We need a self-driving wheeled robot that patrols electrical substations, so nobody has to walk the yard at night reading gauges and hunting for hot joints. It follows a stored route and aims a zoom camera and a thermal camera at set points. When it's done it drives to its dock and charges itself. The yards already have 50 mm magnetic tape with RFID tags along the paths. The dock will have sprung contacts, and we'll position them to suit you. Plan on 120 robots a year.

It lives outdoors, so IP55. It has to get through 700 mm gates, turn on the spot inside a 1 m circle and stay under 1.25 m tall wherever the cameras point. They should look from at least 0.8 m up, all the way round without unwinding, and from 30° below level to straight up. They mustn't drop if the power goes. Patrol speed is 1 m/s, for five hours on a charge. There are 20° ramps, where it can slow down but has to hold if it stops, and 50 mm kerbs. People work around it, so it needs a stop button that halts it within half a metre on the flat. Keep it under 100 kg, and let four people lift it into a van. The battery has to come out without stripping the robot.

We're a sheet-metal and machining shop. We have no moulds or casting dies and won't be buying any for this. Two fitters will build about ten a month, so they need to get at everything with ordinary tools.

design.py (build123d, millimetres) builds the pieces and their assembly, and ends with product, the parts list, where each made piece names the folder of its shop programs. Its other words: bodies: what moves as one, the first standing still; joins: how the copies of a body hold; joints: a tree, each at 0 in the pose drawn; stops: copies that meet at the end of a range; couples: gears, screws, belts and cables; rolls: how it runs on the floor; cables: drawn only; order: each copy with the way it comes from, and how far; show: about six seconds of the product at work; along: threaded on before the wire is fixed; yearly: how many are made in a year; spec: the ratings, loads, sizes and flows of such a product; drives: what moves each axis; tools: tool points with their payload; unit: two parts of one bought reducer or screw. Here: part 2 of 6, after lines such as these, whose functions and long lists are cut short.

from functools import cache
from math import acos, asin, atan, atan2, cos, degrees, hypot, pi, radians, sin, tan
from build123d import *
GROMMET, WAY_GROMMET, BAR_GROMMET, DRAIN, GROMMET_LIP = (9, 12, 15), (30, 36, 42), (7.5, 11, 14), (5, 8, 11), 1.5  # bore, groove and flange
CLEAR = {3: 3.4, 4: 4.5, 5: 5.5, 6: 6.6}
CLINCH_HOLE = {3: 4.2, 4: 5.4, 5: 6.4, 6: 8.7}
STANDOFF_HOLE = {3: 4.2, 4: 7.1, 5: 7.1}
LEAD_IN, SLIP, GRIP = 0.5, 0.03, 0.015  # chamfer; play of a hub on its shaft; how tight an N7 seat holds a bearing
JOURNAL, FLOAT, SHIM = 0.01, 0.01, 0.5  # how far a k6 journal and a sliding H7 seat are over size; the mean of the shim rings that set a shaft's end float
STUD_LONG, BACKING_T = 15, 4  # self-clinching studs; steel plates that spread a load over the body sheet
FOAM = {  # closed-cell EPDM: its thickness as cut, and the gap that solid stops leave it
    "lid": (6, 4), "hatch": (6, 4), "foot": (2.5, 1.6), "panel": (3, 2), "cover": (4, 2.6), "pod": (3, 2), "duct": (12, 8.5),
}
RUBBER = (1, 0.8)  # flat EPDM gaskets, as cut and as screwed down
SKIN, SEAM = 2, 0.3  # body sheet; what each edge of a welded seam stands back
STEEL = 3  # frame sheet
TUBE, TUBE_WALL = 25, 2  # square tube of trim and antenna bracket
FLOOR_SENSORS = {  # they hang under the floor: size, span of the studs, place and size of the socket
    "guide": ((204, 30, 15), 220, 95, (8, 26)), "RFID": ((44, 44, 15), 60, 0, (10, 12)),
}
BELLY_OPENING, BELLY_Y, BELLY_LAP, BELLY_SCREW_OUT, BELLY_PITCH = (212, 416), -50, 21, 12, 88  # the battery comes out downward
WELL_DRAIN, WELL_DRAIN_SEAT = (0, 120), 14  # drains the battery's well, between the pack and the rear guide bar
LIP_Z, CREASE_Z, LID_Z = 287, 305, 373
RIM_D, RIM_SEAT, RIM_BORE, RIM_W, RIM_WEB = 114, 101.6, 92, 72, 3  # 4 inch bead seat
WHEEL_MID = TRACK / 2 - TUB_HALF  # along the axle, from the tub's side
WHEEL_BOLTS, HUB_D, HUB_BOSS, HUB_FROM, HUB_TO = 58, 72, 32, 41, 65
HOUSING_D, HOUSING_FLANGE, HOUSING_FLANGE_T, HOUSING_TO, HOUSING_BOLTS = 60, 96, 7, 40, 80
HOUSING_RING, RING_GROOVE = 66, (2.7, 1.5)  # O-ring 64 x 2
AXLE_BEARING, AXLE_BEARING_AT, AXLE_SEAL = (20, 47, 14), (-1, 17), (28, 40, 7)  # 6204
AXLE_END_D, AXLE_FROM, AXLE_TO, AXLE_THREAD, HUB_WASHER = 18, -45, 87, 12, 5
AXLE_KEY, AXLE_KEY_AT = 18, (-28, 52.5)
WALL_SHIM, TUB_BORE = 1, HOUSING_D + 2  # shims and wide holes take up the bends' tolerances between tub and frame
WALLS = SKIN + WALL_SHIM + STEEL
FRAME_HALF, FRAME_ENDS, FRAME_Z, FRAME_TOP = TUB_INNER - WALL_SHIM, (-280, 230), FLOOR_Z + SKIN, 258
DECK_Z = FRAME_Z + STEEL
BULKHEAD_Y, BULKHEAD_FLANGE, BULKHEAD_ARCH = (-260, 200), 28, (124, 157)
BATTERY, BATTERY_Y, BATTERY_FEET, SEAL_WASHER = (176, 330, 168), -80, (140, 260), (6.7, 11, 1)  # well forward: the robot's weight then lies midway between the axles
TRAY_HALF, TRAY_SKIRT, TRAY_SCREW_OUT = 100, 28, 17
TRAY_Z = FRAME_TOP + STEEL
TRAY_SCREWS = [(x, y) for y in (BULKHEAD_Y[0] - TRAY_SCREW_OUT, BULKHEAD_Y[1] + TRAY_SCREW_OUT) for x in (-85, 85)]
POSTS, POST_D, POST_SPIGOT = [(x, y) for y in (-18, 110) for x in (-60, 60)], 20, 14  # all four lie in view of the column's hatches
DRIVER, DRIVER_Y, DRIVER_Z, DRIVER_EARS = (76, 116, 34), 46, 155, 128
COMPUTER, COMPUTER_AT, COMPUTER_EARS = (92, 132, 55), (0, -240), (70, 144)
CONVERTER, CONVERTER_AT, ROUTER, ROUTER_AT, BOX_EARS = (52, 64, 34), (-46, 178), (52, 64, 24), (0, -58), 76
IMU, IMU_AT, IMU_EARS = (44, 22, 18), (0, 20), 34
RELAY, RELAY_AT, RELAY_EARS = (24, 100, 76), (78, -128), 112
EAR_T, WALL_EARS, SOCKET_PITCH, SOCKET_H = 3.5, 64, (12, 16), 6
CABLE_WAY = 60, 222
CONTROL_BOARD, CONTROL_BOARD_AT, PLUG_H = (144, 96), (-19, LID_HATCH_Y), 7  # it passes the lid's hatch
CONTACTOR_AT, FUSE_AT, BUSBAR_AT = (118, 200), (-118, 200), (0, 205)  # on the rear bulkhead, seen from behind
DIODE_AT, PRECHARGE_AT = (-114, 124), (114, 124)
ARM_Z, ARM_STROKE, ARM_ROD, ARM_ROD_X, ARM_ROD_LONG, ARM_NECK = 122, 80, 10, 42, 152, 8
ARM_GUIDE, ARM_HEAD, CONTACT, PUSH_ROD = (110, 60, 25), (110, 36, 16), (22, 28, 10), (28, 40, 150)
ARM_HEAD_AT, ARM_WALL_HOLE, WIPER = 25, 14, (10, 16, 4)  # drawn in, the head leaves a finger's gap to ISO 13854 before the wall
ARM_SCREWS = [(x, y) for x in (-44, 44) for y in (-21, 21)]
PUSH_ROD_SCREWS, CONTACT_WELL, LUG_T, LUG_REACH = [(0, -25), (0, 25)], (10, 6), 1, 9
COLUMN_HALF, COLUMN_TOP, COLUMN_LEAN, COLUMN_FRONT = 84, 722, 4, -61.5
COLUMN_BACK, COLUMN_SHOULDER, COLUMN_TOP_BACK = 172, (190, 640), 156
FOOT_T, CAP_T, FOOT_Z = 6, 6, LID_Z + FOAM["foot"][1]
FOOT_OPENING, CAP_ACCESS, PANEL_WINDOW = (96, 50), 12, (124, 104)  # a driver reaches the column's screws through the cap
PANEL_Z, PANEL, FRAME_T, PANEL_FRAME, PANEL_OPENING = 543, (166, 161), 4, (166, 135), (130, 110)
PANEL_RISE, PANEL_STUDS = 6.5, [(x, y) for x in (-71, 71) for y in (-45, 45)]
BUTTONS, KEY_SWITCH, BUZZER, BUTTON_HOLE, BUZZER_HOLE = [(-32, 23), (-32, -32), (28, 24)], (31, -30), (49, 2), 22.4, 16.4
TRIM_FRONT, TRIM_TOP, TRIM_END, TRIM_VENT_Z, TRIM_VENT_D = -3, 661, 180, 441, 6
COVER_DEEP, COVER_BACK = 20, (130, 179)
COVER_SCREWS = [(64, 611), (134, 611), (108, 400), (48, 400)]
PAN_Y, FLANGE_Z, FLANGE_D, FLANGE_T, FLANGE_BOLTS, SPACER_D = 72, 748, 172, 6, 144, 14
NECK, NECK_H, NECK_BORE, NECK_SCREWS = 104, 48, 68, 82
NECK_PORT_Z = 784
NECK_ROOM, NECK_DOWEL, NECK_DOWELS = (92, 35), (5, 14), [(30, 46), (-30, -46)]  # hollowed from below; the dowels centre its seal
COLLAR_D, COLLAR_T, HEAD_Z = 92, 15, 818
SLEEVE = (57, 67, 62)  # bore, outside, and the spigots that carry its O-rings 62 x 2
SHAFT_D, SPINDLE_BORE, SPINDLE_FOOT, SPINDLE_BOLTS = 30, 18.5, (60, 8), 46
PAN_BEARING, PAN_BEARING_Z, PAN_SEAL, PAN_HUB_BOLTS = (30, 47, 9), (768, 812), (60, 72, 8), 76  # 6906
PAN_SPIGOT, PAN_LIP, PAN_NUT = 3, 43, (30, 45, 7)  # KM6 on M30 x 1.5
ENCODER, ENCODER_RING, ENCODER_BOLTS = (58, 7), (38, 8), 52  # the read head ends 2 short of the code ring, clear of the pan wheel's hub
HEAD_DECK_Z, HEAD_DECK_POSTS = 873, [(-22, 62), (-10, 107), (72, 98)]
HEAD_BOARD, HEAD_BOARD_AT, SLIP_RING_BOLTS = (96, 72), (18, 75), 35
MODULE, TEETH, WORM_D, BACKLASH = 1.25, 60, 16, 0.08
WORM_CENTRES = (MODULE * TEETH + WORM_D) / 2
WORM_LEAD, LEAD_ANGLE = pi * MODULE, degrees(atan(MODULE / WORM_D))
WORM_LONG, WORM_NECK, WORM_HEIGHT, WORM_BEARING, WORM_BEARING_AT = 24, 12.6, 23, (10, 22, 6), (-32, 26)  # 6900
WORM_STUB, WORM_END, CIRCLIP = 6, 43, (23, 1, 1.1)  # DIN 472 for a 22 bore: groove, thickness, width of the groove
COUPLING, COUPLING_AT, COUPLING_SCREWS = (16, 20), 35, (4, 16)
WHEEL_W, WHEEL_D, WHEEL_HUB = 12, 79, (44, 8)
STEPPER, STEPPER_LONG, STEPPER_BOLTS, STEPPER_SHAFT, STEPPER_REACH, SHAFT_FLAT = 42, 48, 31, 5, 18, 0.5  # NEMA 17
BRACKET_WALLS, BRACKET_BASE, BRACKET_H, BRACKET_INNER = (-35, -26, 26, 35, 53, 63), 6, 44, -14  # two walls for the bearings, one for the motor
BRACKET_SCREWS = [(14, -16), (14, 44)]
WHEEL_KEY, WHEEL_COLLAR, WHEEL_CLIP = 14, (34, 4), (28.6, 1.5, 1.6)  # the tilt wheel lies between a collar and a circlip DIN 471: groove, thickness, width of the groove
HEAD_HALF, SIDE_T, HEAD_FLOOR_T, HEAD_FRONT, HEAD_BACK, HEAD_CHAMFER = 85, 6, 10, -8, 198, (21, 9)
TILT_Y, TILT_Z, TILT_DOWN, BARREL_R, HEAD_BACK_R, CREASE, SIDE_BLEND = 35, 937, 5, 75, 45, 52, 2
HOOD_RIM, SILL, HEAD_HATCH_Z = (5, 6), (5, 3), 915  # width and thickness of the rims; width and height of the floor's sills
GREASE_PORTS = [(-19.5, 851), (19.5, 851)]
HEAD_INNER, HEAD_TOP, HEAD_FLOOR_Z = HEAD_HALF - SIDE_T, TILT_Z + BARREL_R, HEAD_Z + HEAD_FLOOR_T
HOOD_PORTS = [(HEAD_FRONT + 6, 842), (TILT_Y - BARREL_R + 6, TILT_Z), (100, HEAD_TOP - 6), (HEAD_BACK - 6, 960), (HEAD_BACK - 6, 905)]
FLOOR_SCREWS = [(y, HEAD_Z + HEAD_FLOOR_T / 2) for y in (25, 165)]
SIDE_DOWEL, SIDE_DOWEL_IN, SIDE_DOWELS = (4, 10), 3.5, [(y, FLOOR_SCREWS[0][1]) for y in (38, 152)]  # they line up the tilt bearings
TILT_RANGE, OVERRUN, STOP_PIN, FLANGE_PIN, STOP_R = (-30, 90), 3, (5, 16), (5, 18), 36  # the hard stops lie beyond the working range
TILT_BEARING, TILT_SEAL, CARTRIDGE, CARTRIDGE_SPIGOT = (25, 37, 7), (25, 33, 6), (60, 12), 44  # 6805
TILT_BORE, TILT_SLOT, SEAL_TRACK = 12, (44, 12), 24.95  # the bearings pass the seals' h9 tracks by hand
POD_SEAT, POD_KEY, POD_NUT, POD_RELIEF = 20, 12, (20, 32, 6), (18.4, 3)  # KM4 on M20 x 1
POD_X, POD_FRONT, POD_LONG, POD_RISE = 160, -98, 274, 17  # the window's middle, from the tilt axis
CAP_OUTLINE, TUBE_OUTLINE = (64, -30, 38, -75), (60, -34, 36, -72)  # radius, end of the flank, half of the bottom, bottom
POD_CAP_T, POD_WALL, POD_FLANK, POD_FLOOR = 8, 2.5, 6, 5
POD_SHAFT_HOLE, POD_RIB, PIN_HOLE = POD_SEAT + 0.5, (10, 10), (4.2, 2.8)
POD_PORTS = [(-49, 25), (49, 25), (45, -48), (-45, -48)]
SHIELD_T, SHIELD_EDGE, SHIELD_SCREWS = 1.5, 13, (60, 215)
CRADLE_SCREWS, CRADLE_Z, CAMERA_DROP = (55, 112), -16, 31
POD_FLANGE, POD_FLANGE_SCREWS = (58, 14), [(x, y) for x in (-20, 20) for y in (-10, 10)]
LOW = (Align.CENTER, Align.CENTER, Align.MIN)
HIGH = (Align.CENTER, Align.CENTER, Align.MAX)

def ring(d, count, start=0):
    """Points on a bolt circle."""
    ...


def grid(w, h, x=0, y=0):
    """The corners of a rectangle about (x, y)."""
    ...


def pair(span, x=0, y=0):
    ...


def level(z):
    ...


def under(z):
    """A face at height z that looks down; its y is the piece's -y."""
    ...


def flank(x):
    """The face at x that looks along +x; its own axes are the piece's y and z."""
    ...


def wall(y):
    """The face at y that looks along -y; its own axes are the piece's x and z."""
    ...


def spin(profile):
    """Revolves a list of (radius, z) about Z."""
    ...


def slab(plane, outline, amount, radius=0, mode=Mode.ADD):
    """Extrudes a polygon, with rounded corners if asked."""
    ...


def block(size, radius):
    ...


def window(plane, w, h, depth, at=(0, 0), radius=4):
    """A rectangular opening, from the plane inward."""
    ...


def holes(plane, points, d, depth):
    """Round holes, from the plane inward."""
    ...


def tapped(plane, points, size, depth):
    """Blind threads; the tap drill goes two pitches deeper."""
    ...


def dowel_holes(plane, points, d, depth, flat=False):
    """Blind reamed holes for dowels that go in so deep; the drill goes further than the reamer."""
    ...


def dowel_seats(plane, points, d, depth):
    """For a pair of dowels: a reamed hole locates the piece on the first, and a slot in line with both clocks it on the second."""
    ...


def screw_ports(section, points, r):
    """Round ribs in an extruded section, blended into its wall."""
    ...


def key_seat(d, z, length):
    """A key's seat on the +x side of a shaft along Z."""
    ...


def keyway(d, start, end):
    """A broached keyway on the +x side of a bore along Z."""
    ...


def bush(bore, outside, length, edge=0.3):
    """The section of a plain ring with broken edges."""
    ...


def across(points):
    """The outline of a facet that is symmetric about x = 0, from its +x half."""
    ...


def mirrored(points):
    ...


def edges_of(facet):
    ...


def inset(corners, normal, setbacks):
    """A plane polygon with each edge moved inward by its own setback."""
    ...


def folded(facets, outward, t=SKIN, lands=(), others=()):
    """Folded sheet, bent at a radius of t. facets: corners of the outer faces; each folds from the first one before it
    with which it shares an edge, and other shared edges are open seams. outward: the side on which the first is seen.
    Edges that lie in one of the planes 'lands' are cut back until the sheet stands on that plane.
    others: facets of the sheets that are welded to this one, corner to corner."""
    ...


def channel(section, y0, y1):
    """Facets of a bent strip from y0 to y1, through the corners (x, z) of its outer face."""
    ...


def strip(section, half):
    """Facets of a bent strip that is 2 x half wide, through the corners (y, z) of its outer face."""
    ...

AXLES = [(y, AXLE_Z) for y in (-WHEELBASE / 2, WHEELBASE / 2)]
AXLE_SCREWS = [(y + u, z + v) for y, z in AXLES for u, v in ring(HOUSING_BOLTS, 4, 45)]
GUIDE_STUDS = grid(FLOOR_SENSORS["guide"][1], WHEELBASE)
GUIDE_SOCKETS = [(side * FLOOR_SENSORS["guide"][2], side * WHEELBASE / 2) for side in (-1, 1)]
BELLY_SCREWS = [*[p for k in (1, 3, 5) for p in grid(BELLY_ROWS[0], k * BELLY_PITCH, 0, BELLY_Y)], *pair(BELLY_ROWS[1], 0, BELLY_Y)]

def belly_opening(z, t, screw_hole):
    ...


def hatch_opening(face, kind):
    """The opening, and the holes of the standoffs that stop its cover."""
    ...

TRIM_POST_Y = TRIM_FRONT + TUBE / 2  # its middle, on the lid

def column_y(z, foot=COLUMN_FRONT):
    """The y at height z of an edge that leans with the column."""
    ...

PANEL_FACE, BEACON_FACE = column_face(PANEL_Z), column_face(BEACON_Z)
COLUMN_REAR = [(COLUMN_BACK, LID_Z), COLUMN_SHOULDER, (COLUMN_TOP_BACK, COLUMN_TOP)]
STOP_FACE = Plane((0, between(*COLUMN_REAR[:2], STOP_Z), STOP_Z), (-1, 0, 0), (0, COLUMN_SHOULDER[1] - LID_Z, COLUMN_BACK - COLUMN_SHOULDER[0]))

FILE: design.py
COLUMN_INNER = COLUMN_HALF - SKIN


COLUMN_EDGE, COLUMN_SEAM = ([(column_y(COLUMN_TOP, y), COLUMN_TOP), (y, LID_Z)] for y in (COLUMN_FRONT, TRIM_POST_Y))


def column_side_holes():
    sides = flank(COLUMN_HALF)
    slab(sides, [(38, 416), (120, 416), (152, 596), (51, 596)], -2 * COLUMN_HALF, 8, Mode.SUBTRACT)  # hatches
    holes(sides, COVER_SCREWS, STANDOFF_HOLE[4], 2 * COLUMN_HALF)


def make_column():
    """Front and right side; on the left it ends in a weld under the trim."""
    left, right = ([(COLUMN_HALF, y, z) for y, z in (*COLUMN_EDGE, *rest)] for rest in (COLUMN_SEAM[::-1], COLUMN_REAR))
    with BuildPart() as column:
        add(folded([across(left[:2]), left, mirrored(right)], (0, -1, 0), lands=[level(LID_Z)]))
        window(PANEL_FACE, *PANEL_WINDOW, SKIN)
        holes(PANEL_FACE, PANEL_STUDS, CLEAR[4], SKIN)
        holes(BEACON_FACE, [(0, 0)], BUTTON_HOLE, SKIN)
        column_side_holes()
    return column.part


def make_column_side():
    with BuildPart() as side:
        slab(flank(COLUMN_INNER), [*COLUMN_SEAM, *COLUMN_REAR], SKIN)
        column_side_holes()
    return side.part


def make_column_back():
    with BuildPart() as back:
        add(folded(strip(COLUMN_REAR, COLUMN_INNER), (0, 1, 0), lands=[level(LID_Z)]))
        holes(STOP_FACE, [(0, 0)], BUTTON_HOLE, SKIN)
    return back.part


def column_plate(front, back, t, half=COLUMN_INNER):
    """A plate that lies within the column's walls."""
    slab(Plane.XY, [(-half, front + 3), (3 - half, front), (half - 3, front), (half, front + 3), (half, back), (-half, back)], t)


FOOT_ENDS = column_y(FOOT_Z + FOOT_T) + SKIN + 0.1, COLUMN_BACK - SKIN
CAP_ENDS = column_y(COLUMN_TOP) + SKIN + 0.1, COLUMN_TOP_BACK - SKIN


def make_column_foot():
    with BuildPart() as foot:
        column_plate(*FOOT_ENDS, FOOT_T)
        holes(level(FOOT_T), POSTS, CLEAR[6], FOOT_T)
        window(level(FOOT_T), *FOOT_OPENING, FOOT_T, (0, PAN_Y), 12)
    return foot.part


def make_foot_gasket():
    t = FOAM["foot"][0]
    with BuildPart() as gasket:
        column_plate(FOOT_ENDS[0] + 1, FOOT_ENDS[1] - 1, t, COLUMN_INNER - 1)
        window(level(t), FOOT_OPENING[0], 180, t, (0, sum(FOOT_ENDS) / 2))
        holes(level(t), POSTS, POST_SPIGOT - 0.5, t)  # it grips the spigots
    return gasket.part


HEAD_BOLTS = [(x, y + PAN_Y) for x, y in ring(FLANGE_BOLTS, 4)]


def make_column_cap():
    """Welded to all four walls: the head's seat."""
    with BuildPart() as cap:
        column_plate(*CAP_ENDS, CAP_T)
        holes(level(CAP_T), HEAD_BOLTS, CLINCH_HOLE[6], CAP_T)
        holes(level(CAP_T), [(0, PAN_Y)], SLEEVE[2] + 0.4, CAP_T)
        holes(level(CAP_T), POSTS, CAP_ACCESS, CAP_T)
    return cap.part


def make_button_panel():
    with BuildPart() as panel:
        with Locations((0, PANEL_RISE)):
            Box(*PANEL, SKIN, align=LOW)
        holes(level(SKIN), [*BUTTONS, KEY_SWITCH], BUTTON_HOLE, SKIN)
        holes(level(SKIN), [BUZZER], BUZZER_HOLE, SKIN)
        holes(level(SKIN), PANEL_STUDS, 4, SKIN)
    return panel.part


def make_panel_gasket():
    t = FOAM["panel"][0]
    with BuildPart() as gasket:
        with Locations((0, PANEL_RISE)):
            Box(PANEL[0] - 6, PANEL[1] - 6, t, align=LOW)
        window(level(t), *PANEL_WINDOW, t)
        holes(level(t), PANEL_STUDS, 8.5, t)
    return gasket.part


def make_panel_frame():
    with BuildPart() as frame:
        with BuildSketch():
            with Locations((0, 1.5)):
                RectangleRounded(*PANEL_FRAME, 2)
        extrude(amount=FRAME_T)
        window(level(FRAME_T), *PANEL_OPENING, FRAME_T, (0, -1), 2)
    return frame.part


def cover_outline(inward=0):
    """A side cover's corners, each (y, z)."""
    low, high, front = LID_Z + 1, TRIM_TOP - TUBE - 1, TRIM_FRONT + TUBE + 1
    corners = [Vector(p) for p in ((column_y(low, front), low), (COVER_BACK[0], low), (COVER_BACK[1], high), (column_y(high, front), high))]
    return [(p.X, p.Y) for p in inset(corners, Vector(0, 0, 1), [inward] * 4)]


def make_cover_gasket():
    t = FOAM["cover"][0]
    with BuildPart() as gasket:
        slab(Plane.XY, cover_outline(-0.8), t)
        slab(Plane.XY, cover_outline(8), t, 3, Mode.SUBTRACT)
    return gasket.part


COVER_EDGE, COVER_FACE = COLUMN_HALF + FOAM["cover"][1], COLUMN_HALF + COVER_DEEP


def make_side_cover(side):
    """side: 1 for the left one, -1 for the right. Three rims are folded; the top one is welded in, and the corners with it."""
    face = [(side * COVER_FACE, y, z) for y, z in cover_outline()]
    bottom, back, _, front = ([a, b, (side * COVER_EDGE, *b[1:]), (side * COVER_EDGE, *a[1:])] for a, b in edges_of(face))
    with BuildPart() as cover:
        add(folded([face, bottom, back, front], (side, 0, 0)))
        holes(flank(side * COVER_FACE + SKIN), COVER_SCREWS, CLEAR[4], 2 * SKIN)
    return cover.part


def make_cover_top():
    """Lies within the face and the rims of the left cover."""
    (back, _), (front, _) = cover_outline(SKIN)[2:]
    edge, face, front = COVER_EDGE, COVER_FACE - SKIN, front + 0.2
    with BuildPart() as top:
        slab(Plane.XY, [(edge, front), (face - 1.2, front), (face, front + 1.2), (face, back - 1.2), (face - 1.2, back), (edge, back)], SKIN)
    return top.part


# ================================================================ frame
DRIVER_STUDS = [p for y in (-DRIVER_Y, DRIVER_Y) for p in pair(DRIVER_EARS, y, DRIVER_Z)]
BATTERY_SCREWS = grid(*BATTERY_FEET, 0, BATTERY_Y)
BULKHEAD_STUDS = [*[p for x, z in (CONTACTOR_AT, FUSE_AT, BUSBAR_AT) for p in pair(WALL_EARS, x, z)],
                  *[(x + u, z) for x, z in (DIODE_AT, PRECHARGE_AT) for u in (-WALL_EARS / 2, WALL_EARS / 2)]]
CABLE_WAYS = [(side * CABLE_WAY[0], CABLE_WAY[1]) for side in (-1, 1)]
TRAY_STUDS = [*grid(*COMPUTER_EARS[::-1], *COMPUTER_AT), *pair(IMU_EARS, *IMU_AT), *pair(RELAY_EARS, *RELAY_AT),
              *[(x + u, y) for x, y in (CONVERTER_AT, ROUTER_AT) for u in (-BOX_EARS / 2, BOX_EARS / 2)]]


def board_holes(size, at=(0, 0)):
    return grid(size[0] - 9, size[1] - 9, *at)


def make_frame():
    left, floor, right = channel([(-FRAME_HALF, FRAME_TOP), (-FRAME_HALF, FRAME_Z), (FRAME_HALF, FRAME_Z), (FRAME_HALF, FRAME_TOP)], *FRAME_ENDS)
    with BuildPart() as frame:
        add(folded([floor, left, right], (0, 0, -1), STEEL))
        for points, d in ((AXLES, HOUSING_D + 0.3), (AXLE_SCREWS, CLEAR[6]), (DRIVER_STUDS, 4)):
            holes(flank(FRAME_HALF), points, d, 2 * FRAME_HALF)
        belly_opening(DECK_Z, STEEL, CLINCH_HOLE[5])
    return frame.part


def make_wall_shim():
    """Stuck to the frame round an axle's hole before the frame goes into the tub; thinner ones are kept for a frame that comes out wide."""
    with BuildPart() as shim:
        block((76, 76, WALL_SHIM), 6)
        holes(level(WALL_SHIM), [(0, 0)], TUB_BORE, WALL_SHIM)
        holes(level(WALL_SHIM), ring(HOUSING_BOLTS, 4, 45), CLEAR[6], WALL_SHIM)
    return shim.part


def make_bulkhead():
    half = FRAME_HALF - STEEL
    with BuildPart() as bulkhead:
        add(folded(strip([(0, DECK_Z), (0, FRAME_TOP), (-BULKHEAD_FLANGE, FRAME_TOP)], half), (0, 1, 0), STEEL))
        web = wall(-STEEL)
        window(web, BULKHEAD_ARCH[0], 2 * (BULKHEAD_ARCH[1] - DECK_Z), STEEL, (0, DECK_Z), 8)
        for x in (-half, half):
            holes(web, [(x, DECK_Z)], 16, STEEL)
        holes(web, CABLE_WAYS, WAY_GROMMET[1], STEEL)
        holes(web, BULKHEAD_STUDS, 4, STEEL)
        holes(level(FRAME_TOP), [(x, -TRAY_SCREW_OUT) for x, _ in TRAY_SCREWS[:2]], CLINCH_HOLE[6], STEEL)
    return bulkhead.part


def belly_outline():
    with BuildSketch() as outline:
        with Locations((0, BELLY_Y)):
            RectangleRounded(*[size + 2 * BELLY_LAP for size in BELLY_OPENING], 8)
    return outline.sketch


def make_belly_plate():
    """Carries the battery and both guide bars, and closes the frame's floor; a lifting table lowers it with all three."""
    top = level(BACKING_T)
    with BuildPart() as plate:
        extrude(belly_outline(), BACKING_T)
        for points, d in ((BELLY_SCREWS, CLEAR[5]), (BATTERY_SCREWS, CLEAR[6]), (GUIDE_STUDS, 4),
                          (GUIDE_SOCKETS[:1], FLOOR_SENSORS["guide"][3][0] + 0.5), (GUIDE_SOCKETS[1:], BAR_GROMMET[1]), ([WELL_DRAIN], DRAIN[1])):
            holes(top, points, d, BACKING_T)
        holes(top, [WELL_DRAIN], WELL_DRAIN_SEAT, BACKING_T - SKIN)  # sinks the drain valve's lip below the plate's face
    return plate.part


def make_belly_gasket():
    t = RUBBER[0]
    with BuildPart() as gasket:
        extrude(belly_outline(), t)
        belly_opening(t, t, CLEAR[5])
    return gasket.part


def make_tray():
    ends = BULKHEAD_Y[0] - BULKHEAD_FLANGE, BULKHEAD_Y[1] + BULKHEAD_FLANGE
    left, top, right = channel([(-TRAY_HALF, TRAY_Z - TRAY_SKIRT), (-TRAY_HALF, TRAY_Z), (TRAY_HALF, TRAY_Z), (TRAY_HALF, TRAY_Z - TRAY_SKIRT)], *ends)
    with BuildPart() as tray:
        add(folded([top, left, right], (0, 0, 1), STEEL))
        with Locations(*[(x, y, TRAY_Z) for x in (-TRAY_HALF, TRAY_HALF) for y in ends]):  # the skirts stop short of the bulkheads
            Box(4 * STEEL, 2 * (BULKHEAD_FLANGE + 2), 2 * TRAY_SKIRT, mode=Mode.SUBTRACT)
        for points, d in ((TRAY_SCREWS, 7.5), (POSTS, CLEAR[6]), (TRAY_STUDS, 4), (board_holes(CONTROL_BOARD, CONTROL_BOARD_AT), STANDOFF_HOLE[3])):
            holes(level(TRAY_Z), points, d, STEEL)
    return tray.part


POST_SHOULDER, POST_LONG = LID_Z - SKIN - TRAY_Z, FOOT_Z - TRAY_Z


def rod(d, length):
    """The outside of a round bar with chamfered ends."""
    return [(d / 2 - LEAD_IN, 0), (d / 2, LEAD_IN), (d / 2, length - LEAD_IN), (d / 2 - LEAD_IN, length)]


def post_outside():
    """The lid lies on its shoulder; its spigot passes the lid and carries the column."""
    return stepped([(POST_D, POST_SHOULDER), (POST_SPIGOT, POST_LONG)], 0)


def make_post():
    with BuildPart() as post:
        turned(post_outside())
        tapped(level(POST_LONG), [(0, 0)], 6, 16)
        tapped(under(0), [(0, 0)], 6, 16)
    return post.part


# ================================================================ axle units
def stepped(steps, start):
    """The outside of a shaft from (diameter, end) of each step; every shoulder and both ends have a lead-in."""
    points = []
    for k, (d, end) in enumerate(steps):
        before, after = steps[k - 1][0] if k else 0, steps[k + 1][0] if k + 1 < len(steps) else 0
        r = d / 2
        points += [(r - LEAD_IN, start), (r, start + LEAD_IN)] if before < d - 2 * LEAD_IN else [(r, start)]
        points += [(r, end - LEAD_IN), (r - LEAD_IN, end)] if after < d - 2 * LEAD_IN else [(r, end)]
        start = end
    return points


def bored(steps, start):
    """The inside of a ring from (diameter, end) of each step, with a lead-in at both mouths."""
    points = []
    for d, end in steps:
        points += [(d / 2, start), (d / 2, end)]
        start = end
    (r, a), (s, b) = points[0], points[-1]
    return [(r + LEAD_IN, a), (r, a + LEAD_IN), *points[1:-1], (s, b - LEAD_IN), (s + LEAD_IN, b)]


def turned(outside, inside=None):
    spin([*outside, *reversed(inside or [(0, outside[0][1]), (0, outside[-1][1])])])


HOUSING_OUTSIDE = stepped([(HOUSING_D, 0), (HOUSING_FLANGE, HOUSING_FLANGE_T), (HOUSING_D, HOUSING_TO)], -WALLS)
HOUSING_INSIDE = bored([(AXLE_BEARING[1] - GRIP, AXLE_BEARING_AT[1] + AXLE_BEARING[2]), (AXLE_SEAL[1], HOUSING_TO)], -WALLS)
AXLE_STEPS = [(AXLE_END_D - SLIP, AXLE_BEARING_AT[0] - 1), (AXLE_BEARING[0] + JOURNAL, AXLE_BEARING_AT[0] + AXLE_BEARING[2]), (27, AXLE_BEARING_AT[1]),
              (AXLE_BEARING[0] + JOURNAL, HUB_FROM - 1), (AXLE_END_D - SLIP, HUB_TO - 2), (9.4, HUB_TO + 1.5), (AXLE_THREAD, AXLE_TO)]
HUB_OUTSIDE = stepped([(HUB_D, WHEEL_MID - RIM_WEB), (HUB_BOSS - 0.2, HUB_TO)], HUB_FROM)
HUB_INSIDE = bored([(AXLE_END_D, HUB_TO)], HUB_FROM)


def make_axle_housing():
    with BuildPart() as housing:
        turned(HOUSING_OUTSIDE, HOUSING_INSIDE)
        with BuildSketch():
            Circle((HOUSING_RING + RING_GROOVE[0]) / 2)
            Circle((HOUSING_RING - RING_GROOVE[0]) / 2, mode=Mode.SUBTRACT)
        extrude(amount=RING_GROOVE[1], mode=Mode.SUBTRACT)
        holes(level(HOUSING_FLANGE_T), ring(HOUSING_BOLTS, 4, 45), CLEAR[6], HOUSING_FLANGE_T)
    return housing.part


def make_axle():
    with BuildPart() as axle:
        turned(stepped(AXLE_STEPS, AXLE_FROM))
        for z in AXLE_KEY_AT:
            key_seat(AXLE_END_D, z, AXLE_KEY)
    return axle.part


def make_wheel_hub():
    with BuildPart() as hub:
        turned(HUB_OUTSIDE, HUB_INSIDE)
        keyway(AXLE_END_D, HUB_FROM, HUB_TO)
        holes(level(WHEEL_MID), ring(WHEEL_BOLTS, 6), 6, WHEEL_MID - HUB_FROM)
    return hub.part


# ================================================================ charging arm
ARM_RODS = [(-ARM_ROD_X, 0), (ARM_ROD_X, 0)]
ARM_WAYS = [*ARM_RODS, (0, 0)]
ARM_SOCKET = 4  # how deep the push rod stands in the head
ARM_ROD_OUTSIDE = stepped([(ARM_ROD - 0.1, ARM_ROD_LONG - ARM_HEAD[2]), (ARM_NECK - 0.1, ARM_ROD_LONG)], 0)


def make_arm_guide():
    """Insulates the two rods from the tub, and holds a wiper on each of the three."""
    with BuildPart() as guide:
        block(ARM_GUIDE, 4)
        top, t = level(ARM_GUIDE[2]), ARM_GUIDE[2]
        holes(top, ARM_RODS, ARM_ROD, t)
        holes(top, [(0, 0)], ARM_ROD + 2, t)
        holes(top, ARM_WAYS, *WIPER[1:])
        tapped(top, ARM_SCREWS, 5, 16)
        tapped(under(0), PUSH_ROD_SCREWS, 4, 14)
    return guide.part


def make_arm_gasket():
    t = RUBBER[0]
    with BuildPart() as gasket:
        block((*ARM_GUIDE[:2], t), 4)
        holes(level(t), ARM_WAYS, ARM_WALL_HOLE, t)
        holes(level(t), ARM_SCREWS, CLEAR[5], t)
    return gasket.part


def make_arm_rod():
    """Guides the head, and carries the charging current from its contact to a lead inside the tub."""
    with BuildPart() as bar:
        turned(ARM_ROD_OUTSIDE)
        tapped(level(ARM_ROD_LONG), [(0, 0)], 5, 13)
        tapped(under(0), [(0, 0)], 5, 13)
    return bar.part


def make_arm_head():
    with BuildPart() as head:
        block(ARM_HEAD, 6)
        top, t = level(ARM_HEAD[2]), ARM_HEAD[2]
        holes(top, ARM_RODS, ARM_NECK, t)
        holes(top, [(0, 0)], CLEAR[5], t)
        holes(under(0), [(0, 0)], ARM_ROD, ARM_SOCKET)
    return head.part


def make_contact():
    """Screwed onto the end of its rod, metal on metal."""
    with BuildPart() as contact:
        block(CONTACT, 3)
        holes(level(CONTACT[2]), [(0, 0)], CLEAR[5], CONTACT[2])
        holes(level(CONTACT[2]), [(0, 0)], *CONTACT_WELL)
    return contact.part


# ================================================================ pan axis
SPACER_LONG, NECK_Z = FLANGE_Z - COLUMN_TOP, FLANGE_Z + FLANGE_T
PAN_TOP = PAN_BEARING_Z[1] + PAN_BEARING[2]
PAN_WHEEL_Z = HEAD_FLOOR_Z + WORM_HEIGHT
PAN_NUT_Z, PAN_ENCODER_Z = PAN_WHEEL_Z + WHEEL_W / 2, PAN_WHEEL_Z - WHEEL_W / 2 - WHEEL_HUB[1] - ENCODER_RING[1]
ENCODER_LIFT = PAN_ENCODER_Z - HEAD_FLOOR_Z  # from the read head's mounting face to the code ring, on both axes
PAN_KEY_Z = PAN_WHEEL_Z - WHEEL_W / 2
SPINDLE_STEPS = [(SHAFT_D - SLIP, NECK_Z), (SPINDLE_FOOT[0], NECK_Z + SPINDLE_FOOT[1]), (34, PAN_BEARING_Z[0]), (SHAFT_D, PAN_NUT_Z - 3.5),
                 (27.6, PAN_NUT_Z - 0.5), (SHAFT_D, PAN_NUT_Z + 9)]
SPINDLE_OUTSIDE = stepped(SPINDLE_STEPS, FLANGE_Z)
SPINDLE_INSIDE = bored([(SPINDLE_BORE, SPINDLE_STEPS[-1][1])], FLANGE_Z)
PAN_HUB_Z = PAN_BEARING_Z[0] - 3
PAN_HUB_OUTSIDE = stepped([(PAN_SEAL[0], HEAD_Z - COLLAR_T), (COLLAR_D, HEAD_Z), (PAN_SEAL[0] - 2 * SLIP, PAN_TOP)], PAN_HUB_Z)
PAN_HUB_INSIDE = bored([(PAN_LIP, PAN_BEARING_Z[0]), (PAN_BEARING[1] - GRIP, PAN_TOP)], PAN_HUB_Z)
PAN_HUB_SCREWS = ring(PAN_HUB_BOLTS, 3, 60)
SLEEVE_OUTSIDE = stepped([(SLEEVE[2], RING_GROOVE[1]), (SLEEVE[1], SPACER_LONG - RING_GROOVE[1]), (SLEEVE[2], SPACER_LONG)], -4)
SLEEVE_INSIDE = bored([(SLEEVE[0], SPACER_LONG)], -4)
BEARING_GAP = PAN_BEARING_Z[1] - PAN_BEARING_Z[0] - PAN_BEARING[2]
RINGS = {  # bore, outside, length
    "hub washer": (12.5, 28, HUB_WASHER),
    "seal sleeve": (AXLE_BEARING[0] + JOURNAL + SLIP, AXLE_SEAL[0], HUB_FROM - AXLE_BEARING_AT[1] - AXLE_BEARING[2]),  # the hub nut clamps it between hub and bearing
    "head spacer": (CLEAR[6], SPACER_D, SPACER_LONG),
    "inner spacer": (SHAFT_D + 0.1, 34.5, BEARING_GAP),
    "outer spacer": (42, PAN_BEARING[1] - 0.1, BEARING_GAP),
    "pan collar": (SHAFT_D + 0.1, 34.5, PAN_ENCODER_Z - PAN_TOP),
}


def make_ring(name):
    with BuildPart() as spacer:
        spin(bush(*RINGS[name]))
    return spacer.part


def make_cable_sleeve():
    with BuildPart() as sleeve:
        turned(SLEEVE_OUTSIDE, SLEEVE_INSIDE)
    return sleeve.part


def make_head_flange():
    with BuildPart() as flange:
        Cylinder(FLANGE_D / 2, FLANGE_T, align=LOW)
        top = level(FLANGE_T)
        holes(top, [(0, 0)], SHAFT_D, FLANGE_T)
        holes(top, NECK_DOWELS, NECK_DOWEL[0], FLANGE_T)
        holes(top, ring(FLANGE_BOLTS, 4), CLEAR[6], FLANGE_T)
        holes(top, [*ring(SPINDLE_BOLTS, 4), *grid(NECK_SCREWS, NECK_SCREWS)], CLEAR[5], FLANGE_T)
    return flange.part


NECK_PORT, NECK_DOWEL_IN = Plane((0, -NECK / 2, NECK_PORT_Z - NECK_Z), (1, 0, 0), (0, -1, 0)), NECK_DOWEL[1] - FLANGE_T


def make_neck():
    with BuildPart() as neck:
        block((NECK, NECK, NECK_H), 3)
        holes(level(NECK_H), [(0, 0)], NECK_BORE, NECK_H)
        holes(level(NECK_H), [(0, 0)], PAN_SEAL[1], PAN_SEAL[2])
        holes(under(0), [(0, 0)], *NECK_ROOM)
        tapped(under(0), grid(NECK_SCREWS, NECK_SCREWS), 5, 12)
        dowel_seats(under(0), [(x, -y) for x, y in NECK_DOWELS], NECK_DOWEL[0], NECK_DOWEL_IN)
        holes(NECK_PORT, [(0, 0)], 4, NECK / 4)  # a screw shuts it once the head is leak tested
    return neck.part

def make_spindle():
    with BuildPart() as spindle:
        turned(SPINDLE_OUTSIDE, SPINDLE_INSIDE)
        key_seat(SHAFT_D, PAN_KEY_Z, WHEEL_KEY)
        holes(level(NECK_Z + SPINDLE_FOOT[1]), ring(SPINDLE_BOLTS, 4), 5, SPINDLE_FOOT[1])
    return spindle.part


def make_pan_hub():
    with BuildPart() as hub:
        turned(PAN_HUB_OUTSIDE, PAN_HUB_INSIDE)
        holes(level(HEAD_Z), PAN_HUB_SCREWS, 6, COLLAR_T)
    return hub.part


# ================================================================ worm drives
def make_worm_wheel():
    """A catalogue wheel, throated and hobbed to wrap its worm: right-handed, with a gap on +x in the middle plane."""
    r = MODULE * TEETH / 2
    base, root = r * cos(radians(20)), r - 1.25 * MODULE

    def flank_point(radius, side, wrap):
        involute = lambda radius: tan(acos(base / radius)) - acos(base / radius)
        half_gap = (pi * MODULE / 2 + BACKLASH - 2 * wrap * tan(radians(20))) / (2 * r) + involute(radius) - involute(r)
        return radius * cos(half_gap), side * radius * sin(half_gap)

    with BuildPart() as gap:
        for z in (-WHEEL_W / 2, 0, WHEEL_W / 2):
            wrap = 0.7 * (hypot(WORM_D / 2, z) - WORM_D / 2)  # the flanks follow the worm outward, and are eased toward both faces
            low, high = root + wrap, WHEEL_D / 2 + 0.2
            with BuildSketch(level(z).rotated((0, 0, degrees(z * tan(radians(LEAD_ANGLE)) / r)))):
                with BuildLine():
                    flanks = [ThreePointArc(*[flank_point(radius, side, wrap) for radius in (low, (low + high) / 2, high)]) for side in (-1, 1)]
                    Line(flanks[0] @ 0, flanks[1] @ 0)
                    Line(flanks[0] @ 1, flanks[1] @ 1)
                make_face()
        loft()
    with BuildPart() as wheel:
        turned(WHEEL_OUTSIDE, WHEEL_INSIDE)
        Torus(WORM_CENTRES, WORM_D / 2 - MODULE, mode=Mode.SUBTRACT)
        with PolarLocations(0, TEETH):
            add(gap.part, mode=Mode.SUBTRACT)
        keyway(SHAFT_D, WHEEL_FOOT, WHEEL_W / 2)
        holes(WHEEL_SET_FACE, [(0, 0)], 4, WHEEL_HUB[0] / 2)
    return wheel.part


WHEEL_FOOT, WHEEL_SET_Z = -WHEEL_W / 2 - WHEEL_HUB[1], -(WHEEL_W + WHEEL_HUB[1]) / 2
WHEEL_SET_FACE = Plane((0, -WHEEL_HUB[0] / 2, WHEEL_SET_Z), (1, 0, 0), (0, -1, 0))
WHEEL_OUTSIDE = stepped([(WHEEL_HUB[0], -WHEEL_W / 2), (WHEEL_D, WHEEL_W / 2)], WHEEL_FOOT)
WHEEL_INSIDE = bored([(SHAFT_D + SLIP, WHEEL_W / 2)], WHEEL_FOOT)
WORM_TIP, WORM_ROOT = WORM_D + 2 * MODULE, WORM_D - 2.5 * MODULE
WORM_SHIM_AT = WORM_BEARING_AT[1] + WORM_BEARING[2]
WORM_STEPS = [(WORM_BEARING[0] + JOURNAL, WORM_BEARING_AT[0] + WORM_BEARING[2]), (WORM_NECK, -WORM_LONG / 2), (WORM_TIP, WORM_LONG / 2),
              (WORM_NECK, WORM_BEARING_AT[1]), (WORM_BEARING[0] + JOURNAL, WORM_SHIM_AT), (WORM_STUB, WORM_END)]
WORM_FLOOR = WORM_LEAD / 2 - 2.5 * MODULE * tan(radians(20))  # width of the groove's bottom


def make_worm():
    """A catalogue worm shaft with its ends turned to order: single start, right-handed, with a tooth on -x in the middle."""
    out = WORM_TIP / 2 + 0.5
    mouth = WORM_FLOOR / 2 + (out - WORM_ROOT / 2) * tan(radians(20))
    with BuildPart() as groove:
        with BuildLine():
            Helix(WORM_LEAD, WORM_LEAD, WORM_D / 2)
        with BuildSketch(Plane.XZ):
            Polygon((WORM_ROOT / 2, -WORM_FLOOR / 2), (out, -mouth), (out, mouth), (WORM_ROOT / 2, WORM_FLOOR / 2), align=None)
        sweep(is_frenet=True)
    with BuildPart() as worm:
        turned(stepped(WORM_STEPS, WORM_BEARING_AT[0] + 0.5))
        for turn in range(-4, 4):
            with Locations((0, 0, turn * WORM_LEAD)):
                add(groove.part, mode=Mode.SUBTRACT)
        with Locations((0, -WORM_STUB / 2, WORM_END)):
            Box(WORM_STUB, 2 * SHAFT_FLAT, WORM_END - COUPLING_AT, align=HIGH, mode=Mode.SUBTRACT)
    return worm.part


COUPLING_SIDE, COUPLING_SHAFTS = wall(-COUPLING[0] / 2), list(zip(COUPLING_SCREWS, (WORM_STUB, STEPPER_SHAFT)))


def make_coupling():
    """The worm enters at z = 0; the slit middle gives way to what the motor is out of line."""
    d, long = COUPLING
    with BuildPart() as coupling:
        turned(rod(d, long), bored([(WORM_STUB + SLIP, 7), (WORM_STUB + 1, long - 7), (STEPPER_SHAFT + SLIP, long)], 0))
        for k in range(4):
            with Locations(Location((0, 0, 7.5 + 1.5 * k), (0, 0, 180 * k))), Locations((d / 2, 0)):
                Box(d + 4, d, 0.5, align=LOW, mode=Mode.SUBTRACT)
        holes(COUPLING_SIDE, [(0, z) for z in COUPLING_SCREWS], 3, d / 2)
    return coupling.part


def make_circlip(bore, outside, t):
    with BuildPart() as clip:
        add(make_annulus(bore, outside, t))
        window(level(t), 5, outside, t, (0, -outside / 2), 0)
    return clip.part


BRACKET_OUTLINE = [(BRACKET_INNER, BRACKET_WALLS[0]), (STEPPER / 2, BRACKET_WALLS[0]), (STEPPER / 2, BRACKET_WALLS[5]), (-STEPPER / 2, BRACKET_WALLS[5]),
                   (-STEPPER / 2, BRACKET_WALLS[4]), (BRACKET_INNER, BRACKET_WALLS[4] - 7)]
BRACKET_ROOMS = BRACKET_WALLS[1:3], BRACKET_WALLS[3:5]  # for the worm, and for the coupling
MOTOR_WALL = Plane((0, BRACKET_WALLS[5], WORM_HEIGHT), (-1, 0, 0), (0, 1, 0))
BRACKET_SLOT, BRACKET_LIP, CIRCLIP_AT = 7.5, 18, WORM_SHIM_AT + SHIM


def make_worm_bracket():
    """The worm lies along Y, and its wheel on the -x side; its bearings slide in, and a lip and a circlip take their thrust."""
    face = BRACKET_WALLS[5]
    with BuildPart() as bracket:
        with BuildSketch() as plan:
            Polygon(*BRACKET_OUTLINE, align=None)
            fillet(plan.vertices().sort_by_distance(BRACKET_OUTLINE[-1])[0], 9)
        extrude(amount=BRACKET_H)
        for near, far in BRACKET_ROOMS:
            window(level(BRACKET_H), 2 * STEPPER, far - near, BRACKET_H - BRACKET_BASE, (0, (near + far) / 2), 0)
        holes(MOTOR_WALL, [(0, 0)], WORM_BEARING[1] + FLOAT, face - WORM_BEARING_AT[0])
        holes(MOTOR_WALL, [(0, 0)], BRACKET_LIP, face - BRACKET_WALLS[0])
        holes(MOTOR_WALL.offset(CIRCLIP_AT + CIRCLIP[1] - face), [(0, 0)], CIRCLIP[0], CIRCLIP[2])
        holes(MOTOR_WALL, grid(STEPPER_BOLTS, STEPPER_BOLTS), 3, face - BRACKET_WALLS[4])
        with BuildSketch():  # slots that set the backlash
            with Locations(*BRACKET_SCREWS):
                SlotOverall(BRACKET_SLOT, CLEAR[5])
        extrude(amount=BRACKET_BASE, mode=Mode.SUBTRACT)
    return bracket.part


# ================================================================ head housing
FLOOR_SECTION = [(HEAD_FRONT + HEAD_CHAMFER[0], HEAD_Z), (HEAD_BACK - HEAD_CHAMFER[0], HEAD_Z), (HEAD_BACK, HEAD_Z + HEAD_CHAMFER[1]),
                 (HEAD_BACK, HEAD_FLOOR_Z), (HEAD_FRONT, HEAD_FLOOR_Z), (HEAD_FRONT, HEAD_Z + HEAD_CHAMFER[1])]
ENCODER_SCREWS = ring(ENCODER_BOLTS, 4, 45)
PAN_BRACKET_SCREWS = [(WORM_CENTRES + x, y) for x, y in BRACKET_SCREWS]
TILT_BRACKET_SCREWS = [(TILT_Y + y, TILT_Z - WORM_CENTRES - x) for x, y in BRACKET_SCREWS]
CARTRIDGE_SCREWS = [(TILT_Y + y, TILT_Z + z) for y, z in ENCODER_SCREWS]
TILT_ENDS, PIN_ANGLE = (TILT_RANGE[0] - OVERRUN, TILT_RANGE[1] + OVERRUN), degrees(asin((STOP_PIN[0] + FLANGE_PIN[0]) / 2 / STOP_R))
TILT_STOPS = [(TILT_Y + STOP_R * cos(a), TILT_Z - STOP_R * sin(a)) for a in (radians(TILT_ENDS[0] - PIN_ANGLE), radians(TILT_ENDS[1] + PIN_ANGLE))]
HEAD_HATCH = Plane((0, HEAD_BACK, HEAD_HATCH_Z), (-1, 0, 0), (0, 1, 0))
SILL_HALF, SILL_ENDS = HEAD_INNER - HOOD_RIM[1] - 1.5, (HEAD_FRONT + SKIN + SEAM, HEAD_BACK - SKIN - SEAM)


def head_outline(inward=0, low=HEAD_FLOOR_Z):
    """The head seen from its side, down to 'low': a barrel about the tilt axis, a flat back and a flat front."""
    front, back, top, r, corner = HEAD_FRONT + inward, HEAD_BACK - inward, HEAD_TOP - inward, BARREL_R - inward, HEAD_BACK_R - inward
    barrel = TILT_Y - r * cos(radians(CREASE)), TILT_Z - r * sin(radians(CREASE))
    crease = front, barrel[1] - (front - barrel[0]) / tan(radians(CREASE))
    with BuildSketch() as outline:
        with BuildLine():
            FilletPolyline(barrel, crease, (front, low), radius=SKIN + inward)
            Polyline((front, low), (back, low), (back, top - corner))
            RadiusArc((back, top - corner), (back - corner, top), -corner)
            Line((back - corner, top), (TILT_Y, top))
            ThreePointArc((TILT_Y, top), (TILT_Y - r, TILT_Z), barrel)
        make_face()
    return outline.sketch


def make_hood():
    """Sheet, creased once and rolled twice. The pan wheel is greased through its front, the tilt wheel and the board are reached through its back."""
    with BuildSketch() as section:
        add(head_outline())
        add(head_outline(SKIN, HEAD_Z), mode=Mode.SUBTRACT)
    with BuildPart() as hood:
        extrude(flank(-HEAD_INNER) * section.sketch, 2 * HEAD_INNER, dir=(1, 0, 0))
        holes(wall(HEAD_FRONT), GREASE_PORTS, CLINCH_HOLE[4], SKIN)
        hatch_opening(HEAD_HATCH, "head")
    return hood.part


def make_hood_rim():
    """Stitch-welded into each end of the hood, from inside: it holds the sheet to shape, takes the screws and widens the sealing face."""
    wide, t = HOOD_RIM
    with BuildSketch() as room:
        add(head_outline(SKIN + wide, HEAD_Z))
        with Locations(*HOOD_PORTS):
            Circle(5, mode=Mode.SUBTRACT)
    with BuildPart() as rim:
        extrude(head_outline(SKIN), t, dir=(0, 0, 1))
        extrude(room.sketch, t, dir=(0, 0, 1), mode=Mode.SUBTRACT)
        holes(level(t), HOOD_PORTS, 4, t)
    return rim.part


def floor_ends():
    """Each end face of the floor, with the places of its screws and of its dowels."""
    return [(Plane((side * HEAD_INNER, 0, 0), (0, side, 0), (side, 0, 0)), *[[(side * y, z) for y, z in points] for points in (FLOOR_SCREWS, SIDE_DOWELS)]) for side in (-1, 1)]


def make_head_floor():
    top, low = (Plane((0, PAN_Y, HEAD_FLOOR_Z)), Plane((0, PAN_Y, HEAD_Z), (1, 0, 0), (0, 0, -1)))
    with BuildPart() as floor:
        slab(flank(-HEAD_INNER), FLOOR_SECTION, 2 * HEAD_INNER)
        with Locations(*[(0, y, HEAD_FLOOR_Z) for y in (SILL_ENDS[0] + SILL[0] / 2, SILL_ENDS[1] - SILL[0] / 2)]):  # the hood laps these sills
            Box(2 * SILL_HALF, *SILL, align=LOW)
        holes(low, [(0, 0)], PAN_SEAL[0], PAN_SPIGOT)
        for points, d in (([(0, 0)], PAN_LIP), (PAN_HUB_SCREWS, CLEAR[6]), (ENCODER_SCREWS, 3), (PAN_BRACKET_SCREWS, 5), (HEAD_DECK_POSTS, 4)):
            holes(top, points, d, HEAD_FLOOR_T)
        for end, screws, dowels in floor_ends():
            tapped(end, screws, 4, 12)
            dowel_holes(end, dowels, SIDE_DOWEL[0], SIDE_DOWEL[1] - SIDE_DOWEL_IN)
    return floor.part


def side_outline():
    with BuildSketch() as outline:
        add(head_outline())
        Polygon(*FLOOR_SECTION, align=None)
    return outline.sketch


def make_head_side(driven):
    """Lies flat, as seen from the left; the right one carries the tilt drive, and has its inner face up."""
    top = level(SIDE_T)
    inner, dowels = (top, SIDE_DOWELS) if driven else (under(0), [(y, -z) for y, z in SIDE_DOWELS])
    with BuildPart() as side:
        extrude(side_outline(), SIDE_T, dir=(0, 0, 1))
        fillet(side.edges().group_by(Axis.Z)[0 if driven else -1], SIDE_BLEND)
        holes(top, [(TILT_Y, TILT_Z)], CARTRIDGE_SPIGOT, SIDE_T)
        holes(top, [*HOOD_PORTS, *FLOOR_SCREWS], CLEAR[4], SIDE_T)
        holes(top, CARTRIDGE_SCREWS, 3, SIDE_T)
        holes(top, TILT_STOPS, STOP_PIN[0], SIDE_T)
        dowel_seats(inner, dowels, SIDE_DOWEL[0], SIDE_DOWEL_IN)
        if driven:
            holes(top, TILT_BRACKET_SCREWS, 5, SIDE_T)
    return side.part


def make_head_deck():
    with BuildPart() as deck:
        slab(Plane.XY, [(-24, -24), (22, -24), (22, 38), (77, 38), (77, 104), (67, 114), (-32, 114), (-32, 38), (-24, 30)], SKIN, 3)
        top = level(SKIN)
        holes(top, [(0, 0)], SPINDLE_BORE + 2, SKIN)
        holes(top, ring(SLIP_RING_BOLTS, 3, 90), CLINCH_HOLE[3], SKIN)
        holes(top, HEAD_DECK_POSTS, CLEAR[4], SKIN)
        holes(top, board_holes(HEAD_BOARD, HEAD_BOARD_AT), STANDOFF_HOLE[3], SKIN)
    return deck.part


# ================================================================ tilt axis
TILT_SHOULDER, POD_FACE = HEAD_INNER - CARTRIDGE[1], POD_X - TUBE_OUTLINE[0]
POD_NUT_X, TILT_WHEEL_X = POD_FACE + POD_FLANK, WORM_HEIGHT - HEAD_INNER
TILT_END, POD_SHOULDER = POD_NUT_X + POD_NUT[2] + 1, POD_FACE - POD_FLANGE[1]
TILT_COLLAR_X, TILT_CLIP_X = TILT_WHEEL_X - WHEEL_FOOT, TILT_WHEEL_X - WHEEL_W / 2  # they hold the wheel's throat on the worm's axis
TILT_KEYS = [(SHAFT_D, TILT_WHEEL_X + WHEEL_HUB[1] / 2, WHEEL_KEY), *[(POD_SEAT, side * (POD_FACE - POD_FLANGE[1] / 2 + 0.5), POD_KEY) for side in (-1, 1)]]
TILT_JOURNAL, TILT_BEARING_END = TILT_BEARING[0] + JOURNAL, TILT_SHOULDER + TILT_BEARING[2]
POD_THREAD = POD_NUT_X - 1
TILT_STEPS = [  # from the right end: thread, relief, pod's seat, seal's track, journal, shoulder, wheel's seat, collar, and the like out to the left end
    (POD_SEAT - SLIP, -POD_THREAD), (POD_RELIEF[0], POD_RELIEF[1] - POD_THREAD), (POD_SEAT - SLIP, -POD_SHOULDER), (SEAL_TRACK, -TILT_BEARING_END), (TILT_JOURNAL, -TILT_SHOULDER),
    (28, 1 - TILT_SHOULDER), (SHAFT_D, TILT_COLLAR_X), (WHEEL_COLLAR[0], TILT_COLLAR_X + WHEEL_COLLAR[1]), (SHAFT_D, TILT_SHOULDER - 2), (28, TILT_SHOULDER - SHIM),
    (TILT_JOURNAL, TILT_BEARING_END), (SEAL_TRACK, POD_SHOULDER), (POD_SEAT - SLIP, POD_THREAD - POD_RELIEF[1]), (POD_RELIEF[0], POD_THREAD), (POD_SEAT - SLIP, TILT_END)]
TILT_OUTSIDE, TILT_INSIDE = stepped(TILT_STEPS, -TILT_END), bored([(TILT_BORE, TILT_END)], -TILT_END)
CARTRIDGE_OUTSIDE = stepped([(CARTRIDGE_SPIGOT - SLIP, 0), (CARTRIDGE[0], CARTRIDGE[1])], -SIDE_T)
CARTRIDGE_INSIDE = bored([(TILT_SEAL[1], CARTRIDGE[1] - TILT_BEARING[2]), (TILT_BEARING[1] + FLOAT, CARTRIDGE[1])], -SIDE_T)
POD_FLANGE_OUTSIDE, POD_FLANGE_INSIDE = rod(*POD_FLANGE), bored([(POD_SEAT, POD_FLANGE[1])], 0)
FLANGE_PIN_FACE, FLANGE_PIN_IN = Plane((POD_FLANGE[0] / 2, 0, POD_FLANGE[1] / 2), (0, 1, 0), (1, 0, 0)), 8


def make_tilt_shaft():
    """Its bearings are pressed on at the bench, and slide in their cartridges. A nut at each end draws a pod against a shoulder."""
    with BuildPart() as shaft:
        turned(TILT_OUTSIDE, TILT_INSIDE)
        with Locations((0, 0, TILT_CLIP_X - WHEEL_CLIP[2])):
            add(make_annulus(WHEEL_CLIP[0], WHEEL_COLLAR[0], WHEEL_CLIP[2]), mode=Mode.SUBTRACT)
        for seat in TILT_KEYS:
            key_seat(*seat)
        with BuildSketch(Plane.XZ):  # the cables' way in, from above
            SlotOverall(*TILT_SLOT, rotation=90)
        extrude(amount=-SHAFT_D, mode=Mode.SUBTRACT)
    return shaft.part


def make_cartridge():
    with BuildPart() as cartridge:
        turned(CARTRIDGE_OUTSIDE, CARTRIDGE_INSIDE)
        holes(level(CARTRIDGE[1]), ENCODER_SCREWS, CLEAR[3], CARTRIDGE[1])
    return cartridge.part


def make_pod_flange():
    """The pod lies on z = 0; the keyway points along the pod, and so does the pin that meets the tilt stops."""
    with BuildPart() as flange:
        turned(POD_FLANGE_OUTSIDE, POD_FLANGE_INSIDE)
        keyway(POD_SEAT, 0, POD_FLANGE[1])
        holes(level(POD_FLANGE[1]), POD_FLANGE_SCREWS, CLEAR[4], POD_FLANGE[1])
        holes(level(POD_FLANGE[1]), POD_FLANGE_SCREWS, 8, 4.5)
        dowel_holes(FLANGE_PIN_FACE, [(0, 0)], FLANGE_PIN[0], FLANGE_PIN_IN)
    return flange.part


# ================================================================ camera pods: z points forward, y up, and z = 0 is the front face
TUBE_FROM = POD_CAP_T + FOAM["pod"][1]
TUBE_LONG = POD_LONG - 2 * TUBE_FROM
SHIELD_R = CAP_OUTLINE[0] - SHIELD_T
POD_SIDES = {"zoom": -1, "thermal": 1}  # the zoom camera is on the right
CRADLE_MID = sum(CRADLE_SCREWS) / 2


def pod_outline(r, flank_end, half, bottom):
    with BuildSketch() as outline:
        with BuildLine():
            Polyline((-r, 0), (-r, flank_end), (-half, bottom), (half, bottom), (r, flank_end), (r, 0))
            ThreePointArc((r, 0), (0, r), (-r, 0))
        make_face()
        fillet(outline.vertices().filter_by(lambda v: v.Y < -1), 6)
    return outline.sketch


def tube_section():
    r, flank_end, half, bottom = TUBE_OUTLINE
    with BuildSketch() as room:
        add(pod_outline(r - POD_WALL, flank_end + 1, half, bottom + POD_FLOOR))
        Rectangle(2 * (r - POD_FLANK), 4 * r, mode=Mode.INTERSECT)
    with BuildSketch() as rib:  # carries the sun shield, in blind threads
        Circle(SHIELD_R)
        with Locations((0, SHIELD_R)):
            Rectangle(POD_RIB[0], 2 * POD_RIB[1], mode=Mode.INTERSECT)
    with BuildSketch() as section:
        add(pod_outline(*TUBE_OUTLINE))
        add(room.sketch, mode=Mode.SUBTRACT)
        add(rib.sketch)
        screw_ports(section, POD_PORTS, 4.5)
    return section.sketch


def tube_faces(kind):
    """A pod tube's inner flank about the tilt axis, its outer flank, its top and its bottom; each one's x runs backward."""
    side, r = POD_SIDES[kind], TUBE_OUTLINE[0]
    return (Plane((-side * r, -POD_RISE, POD_FRONT), (0, 0, -1), (-side, 0, 0)), Plane((side * r, CRADLE_Z, 0), (0, 0, -1), (side, 0, 0)),
            Plane((0, SHIELD_R, 0), (0, 0, -1), (0, 1, 0)), Plane((0, TUBE_OUTLINE[3], 0), (0, 0, -1), (0, -1, 0)))
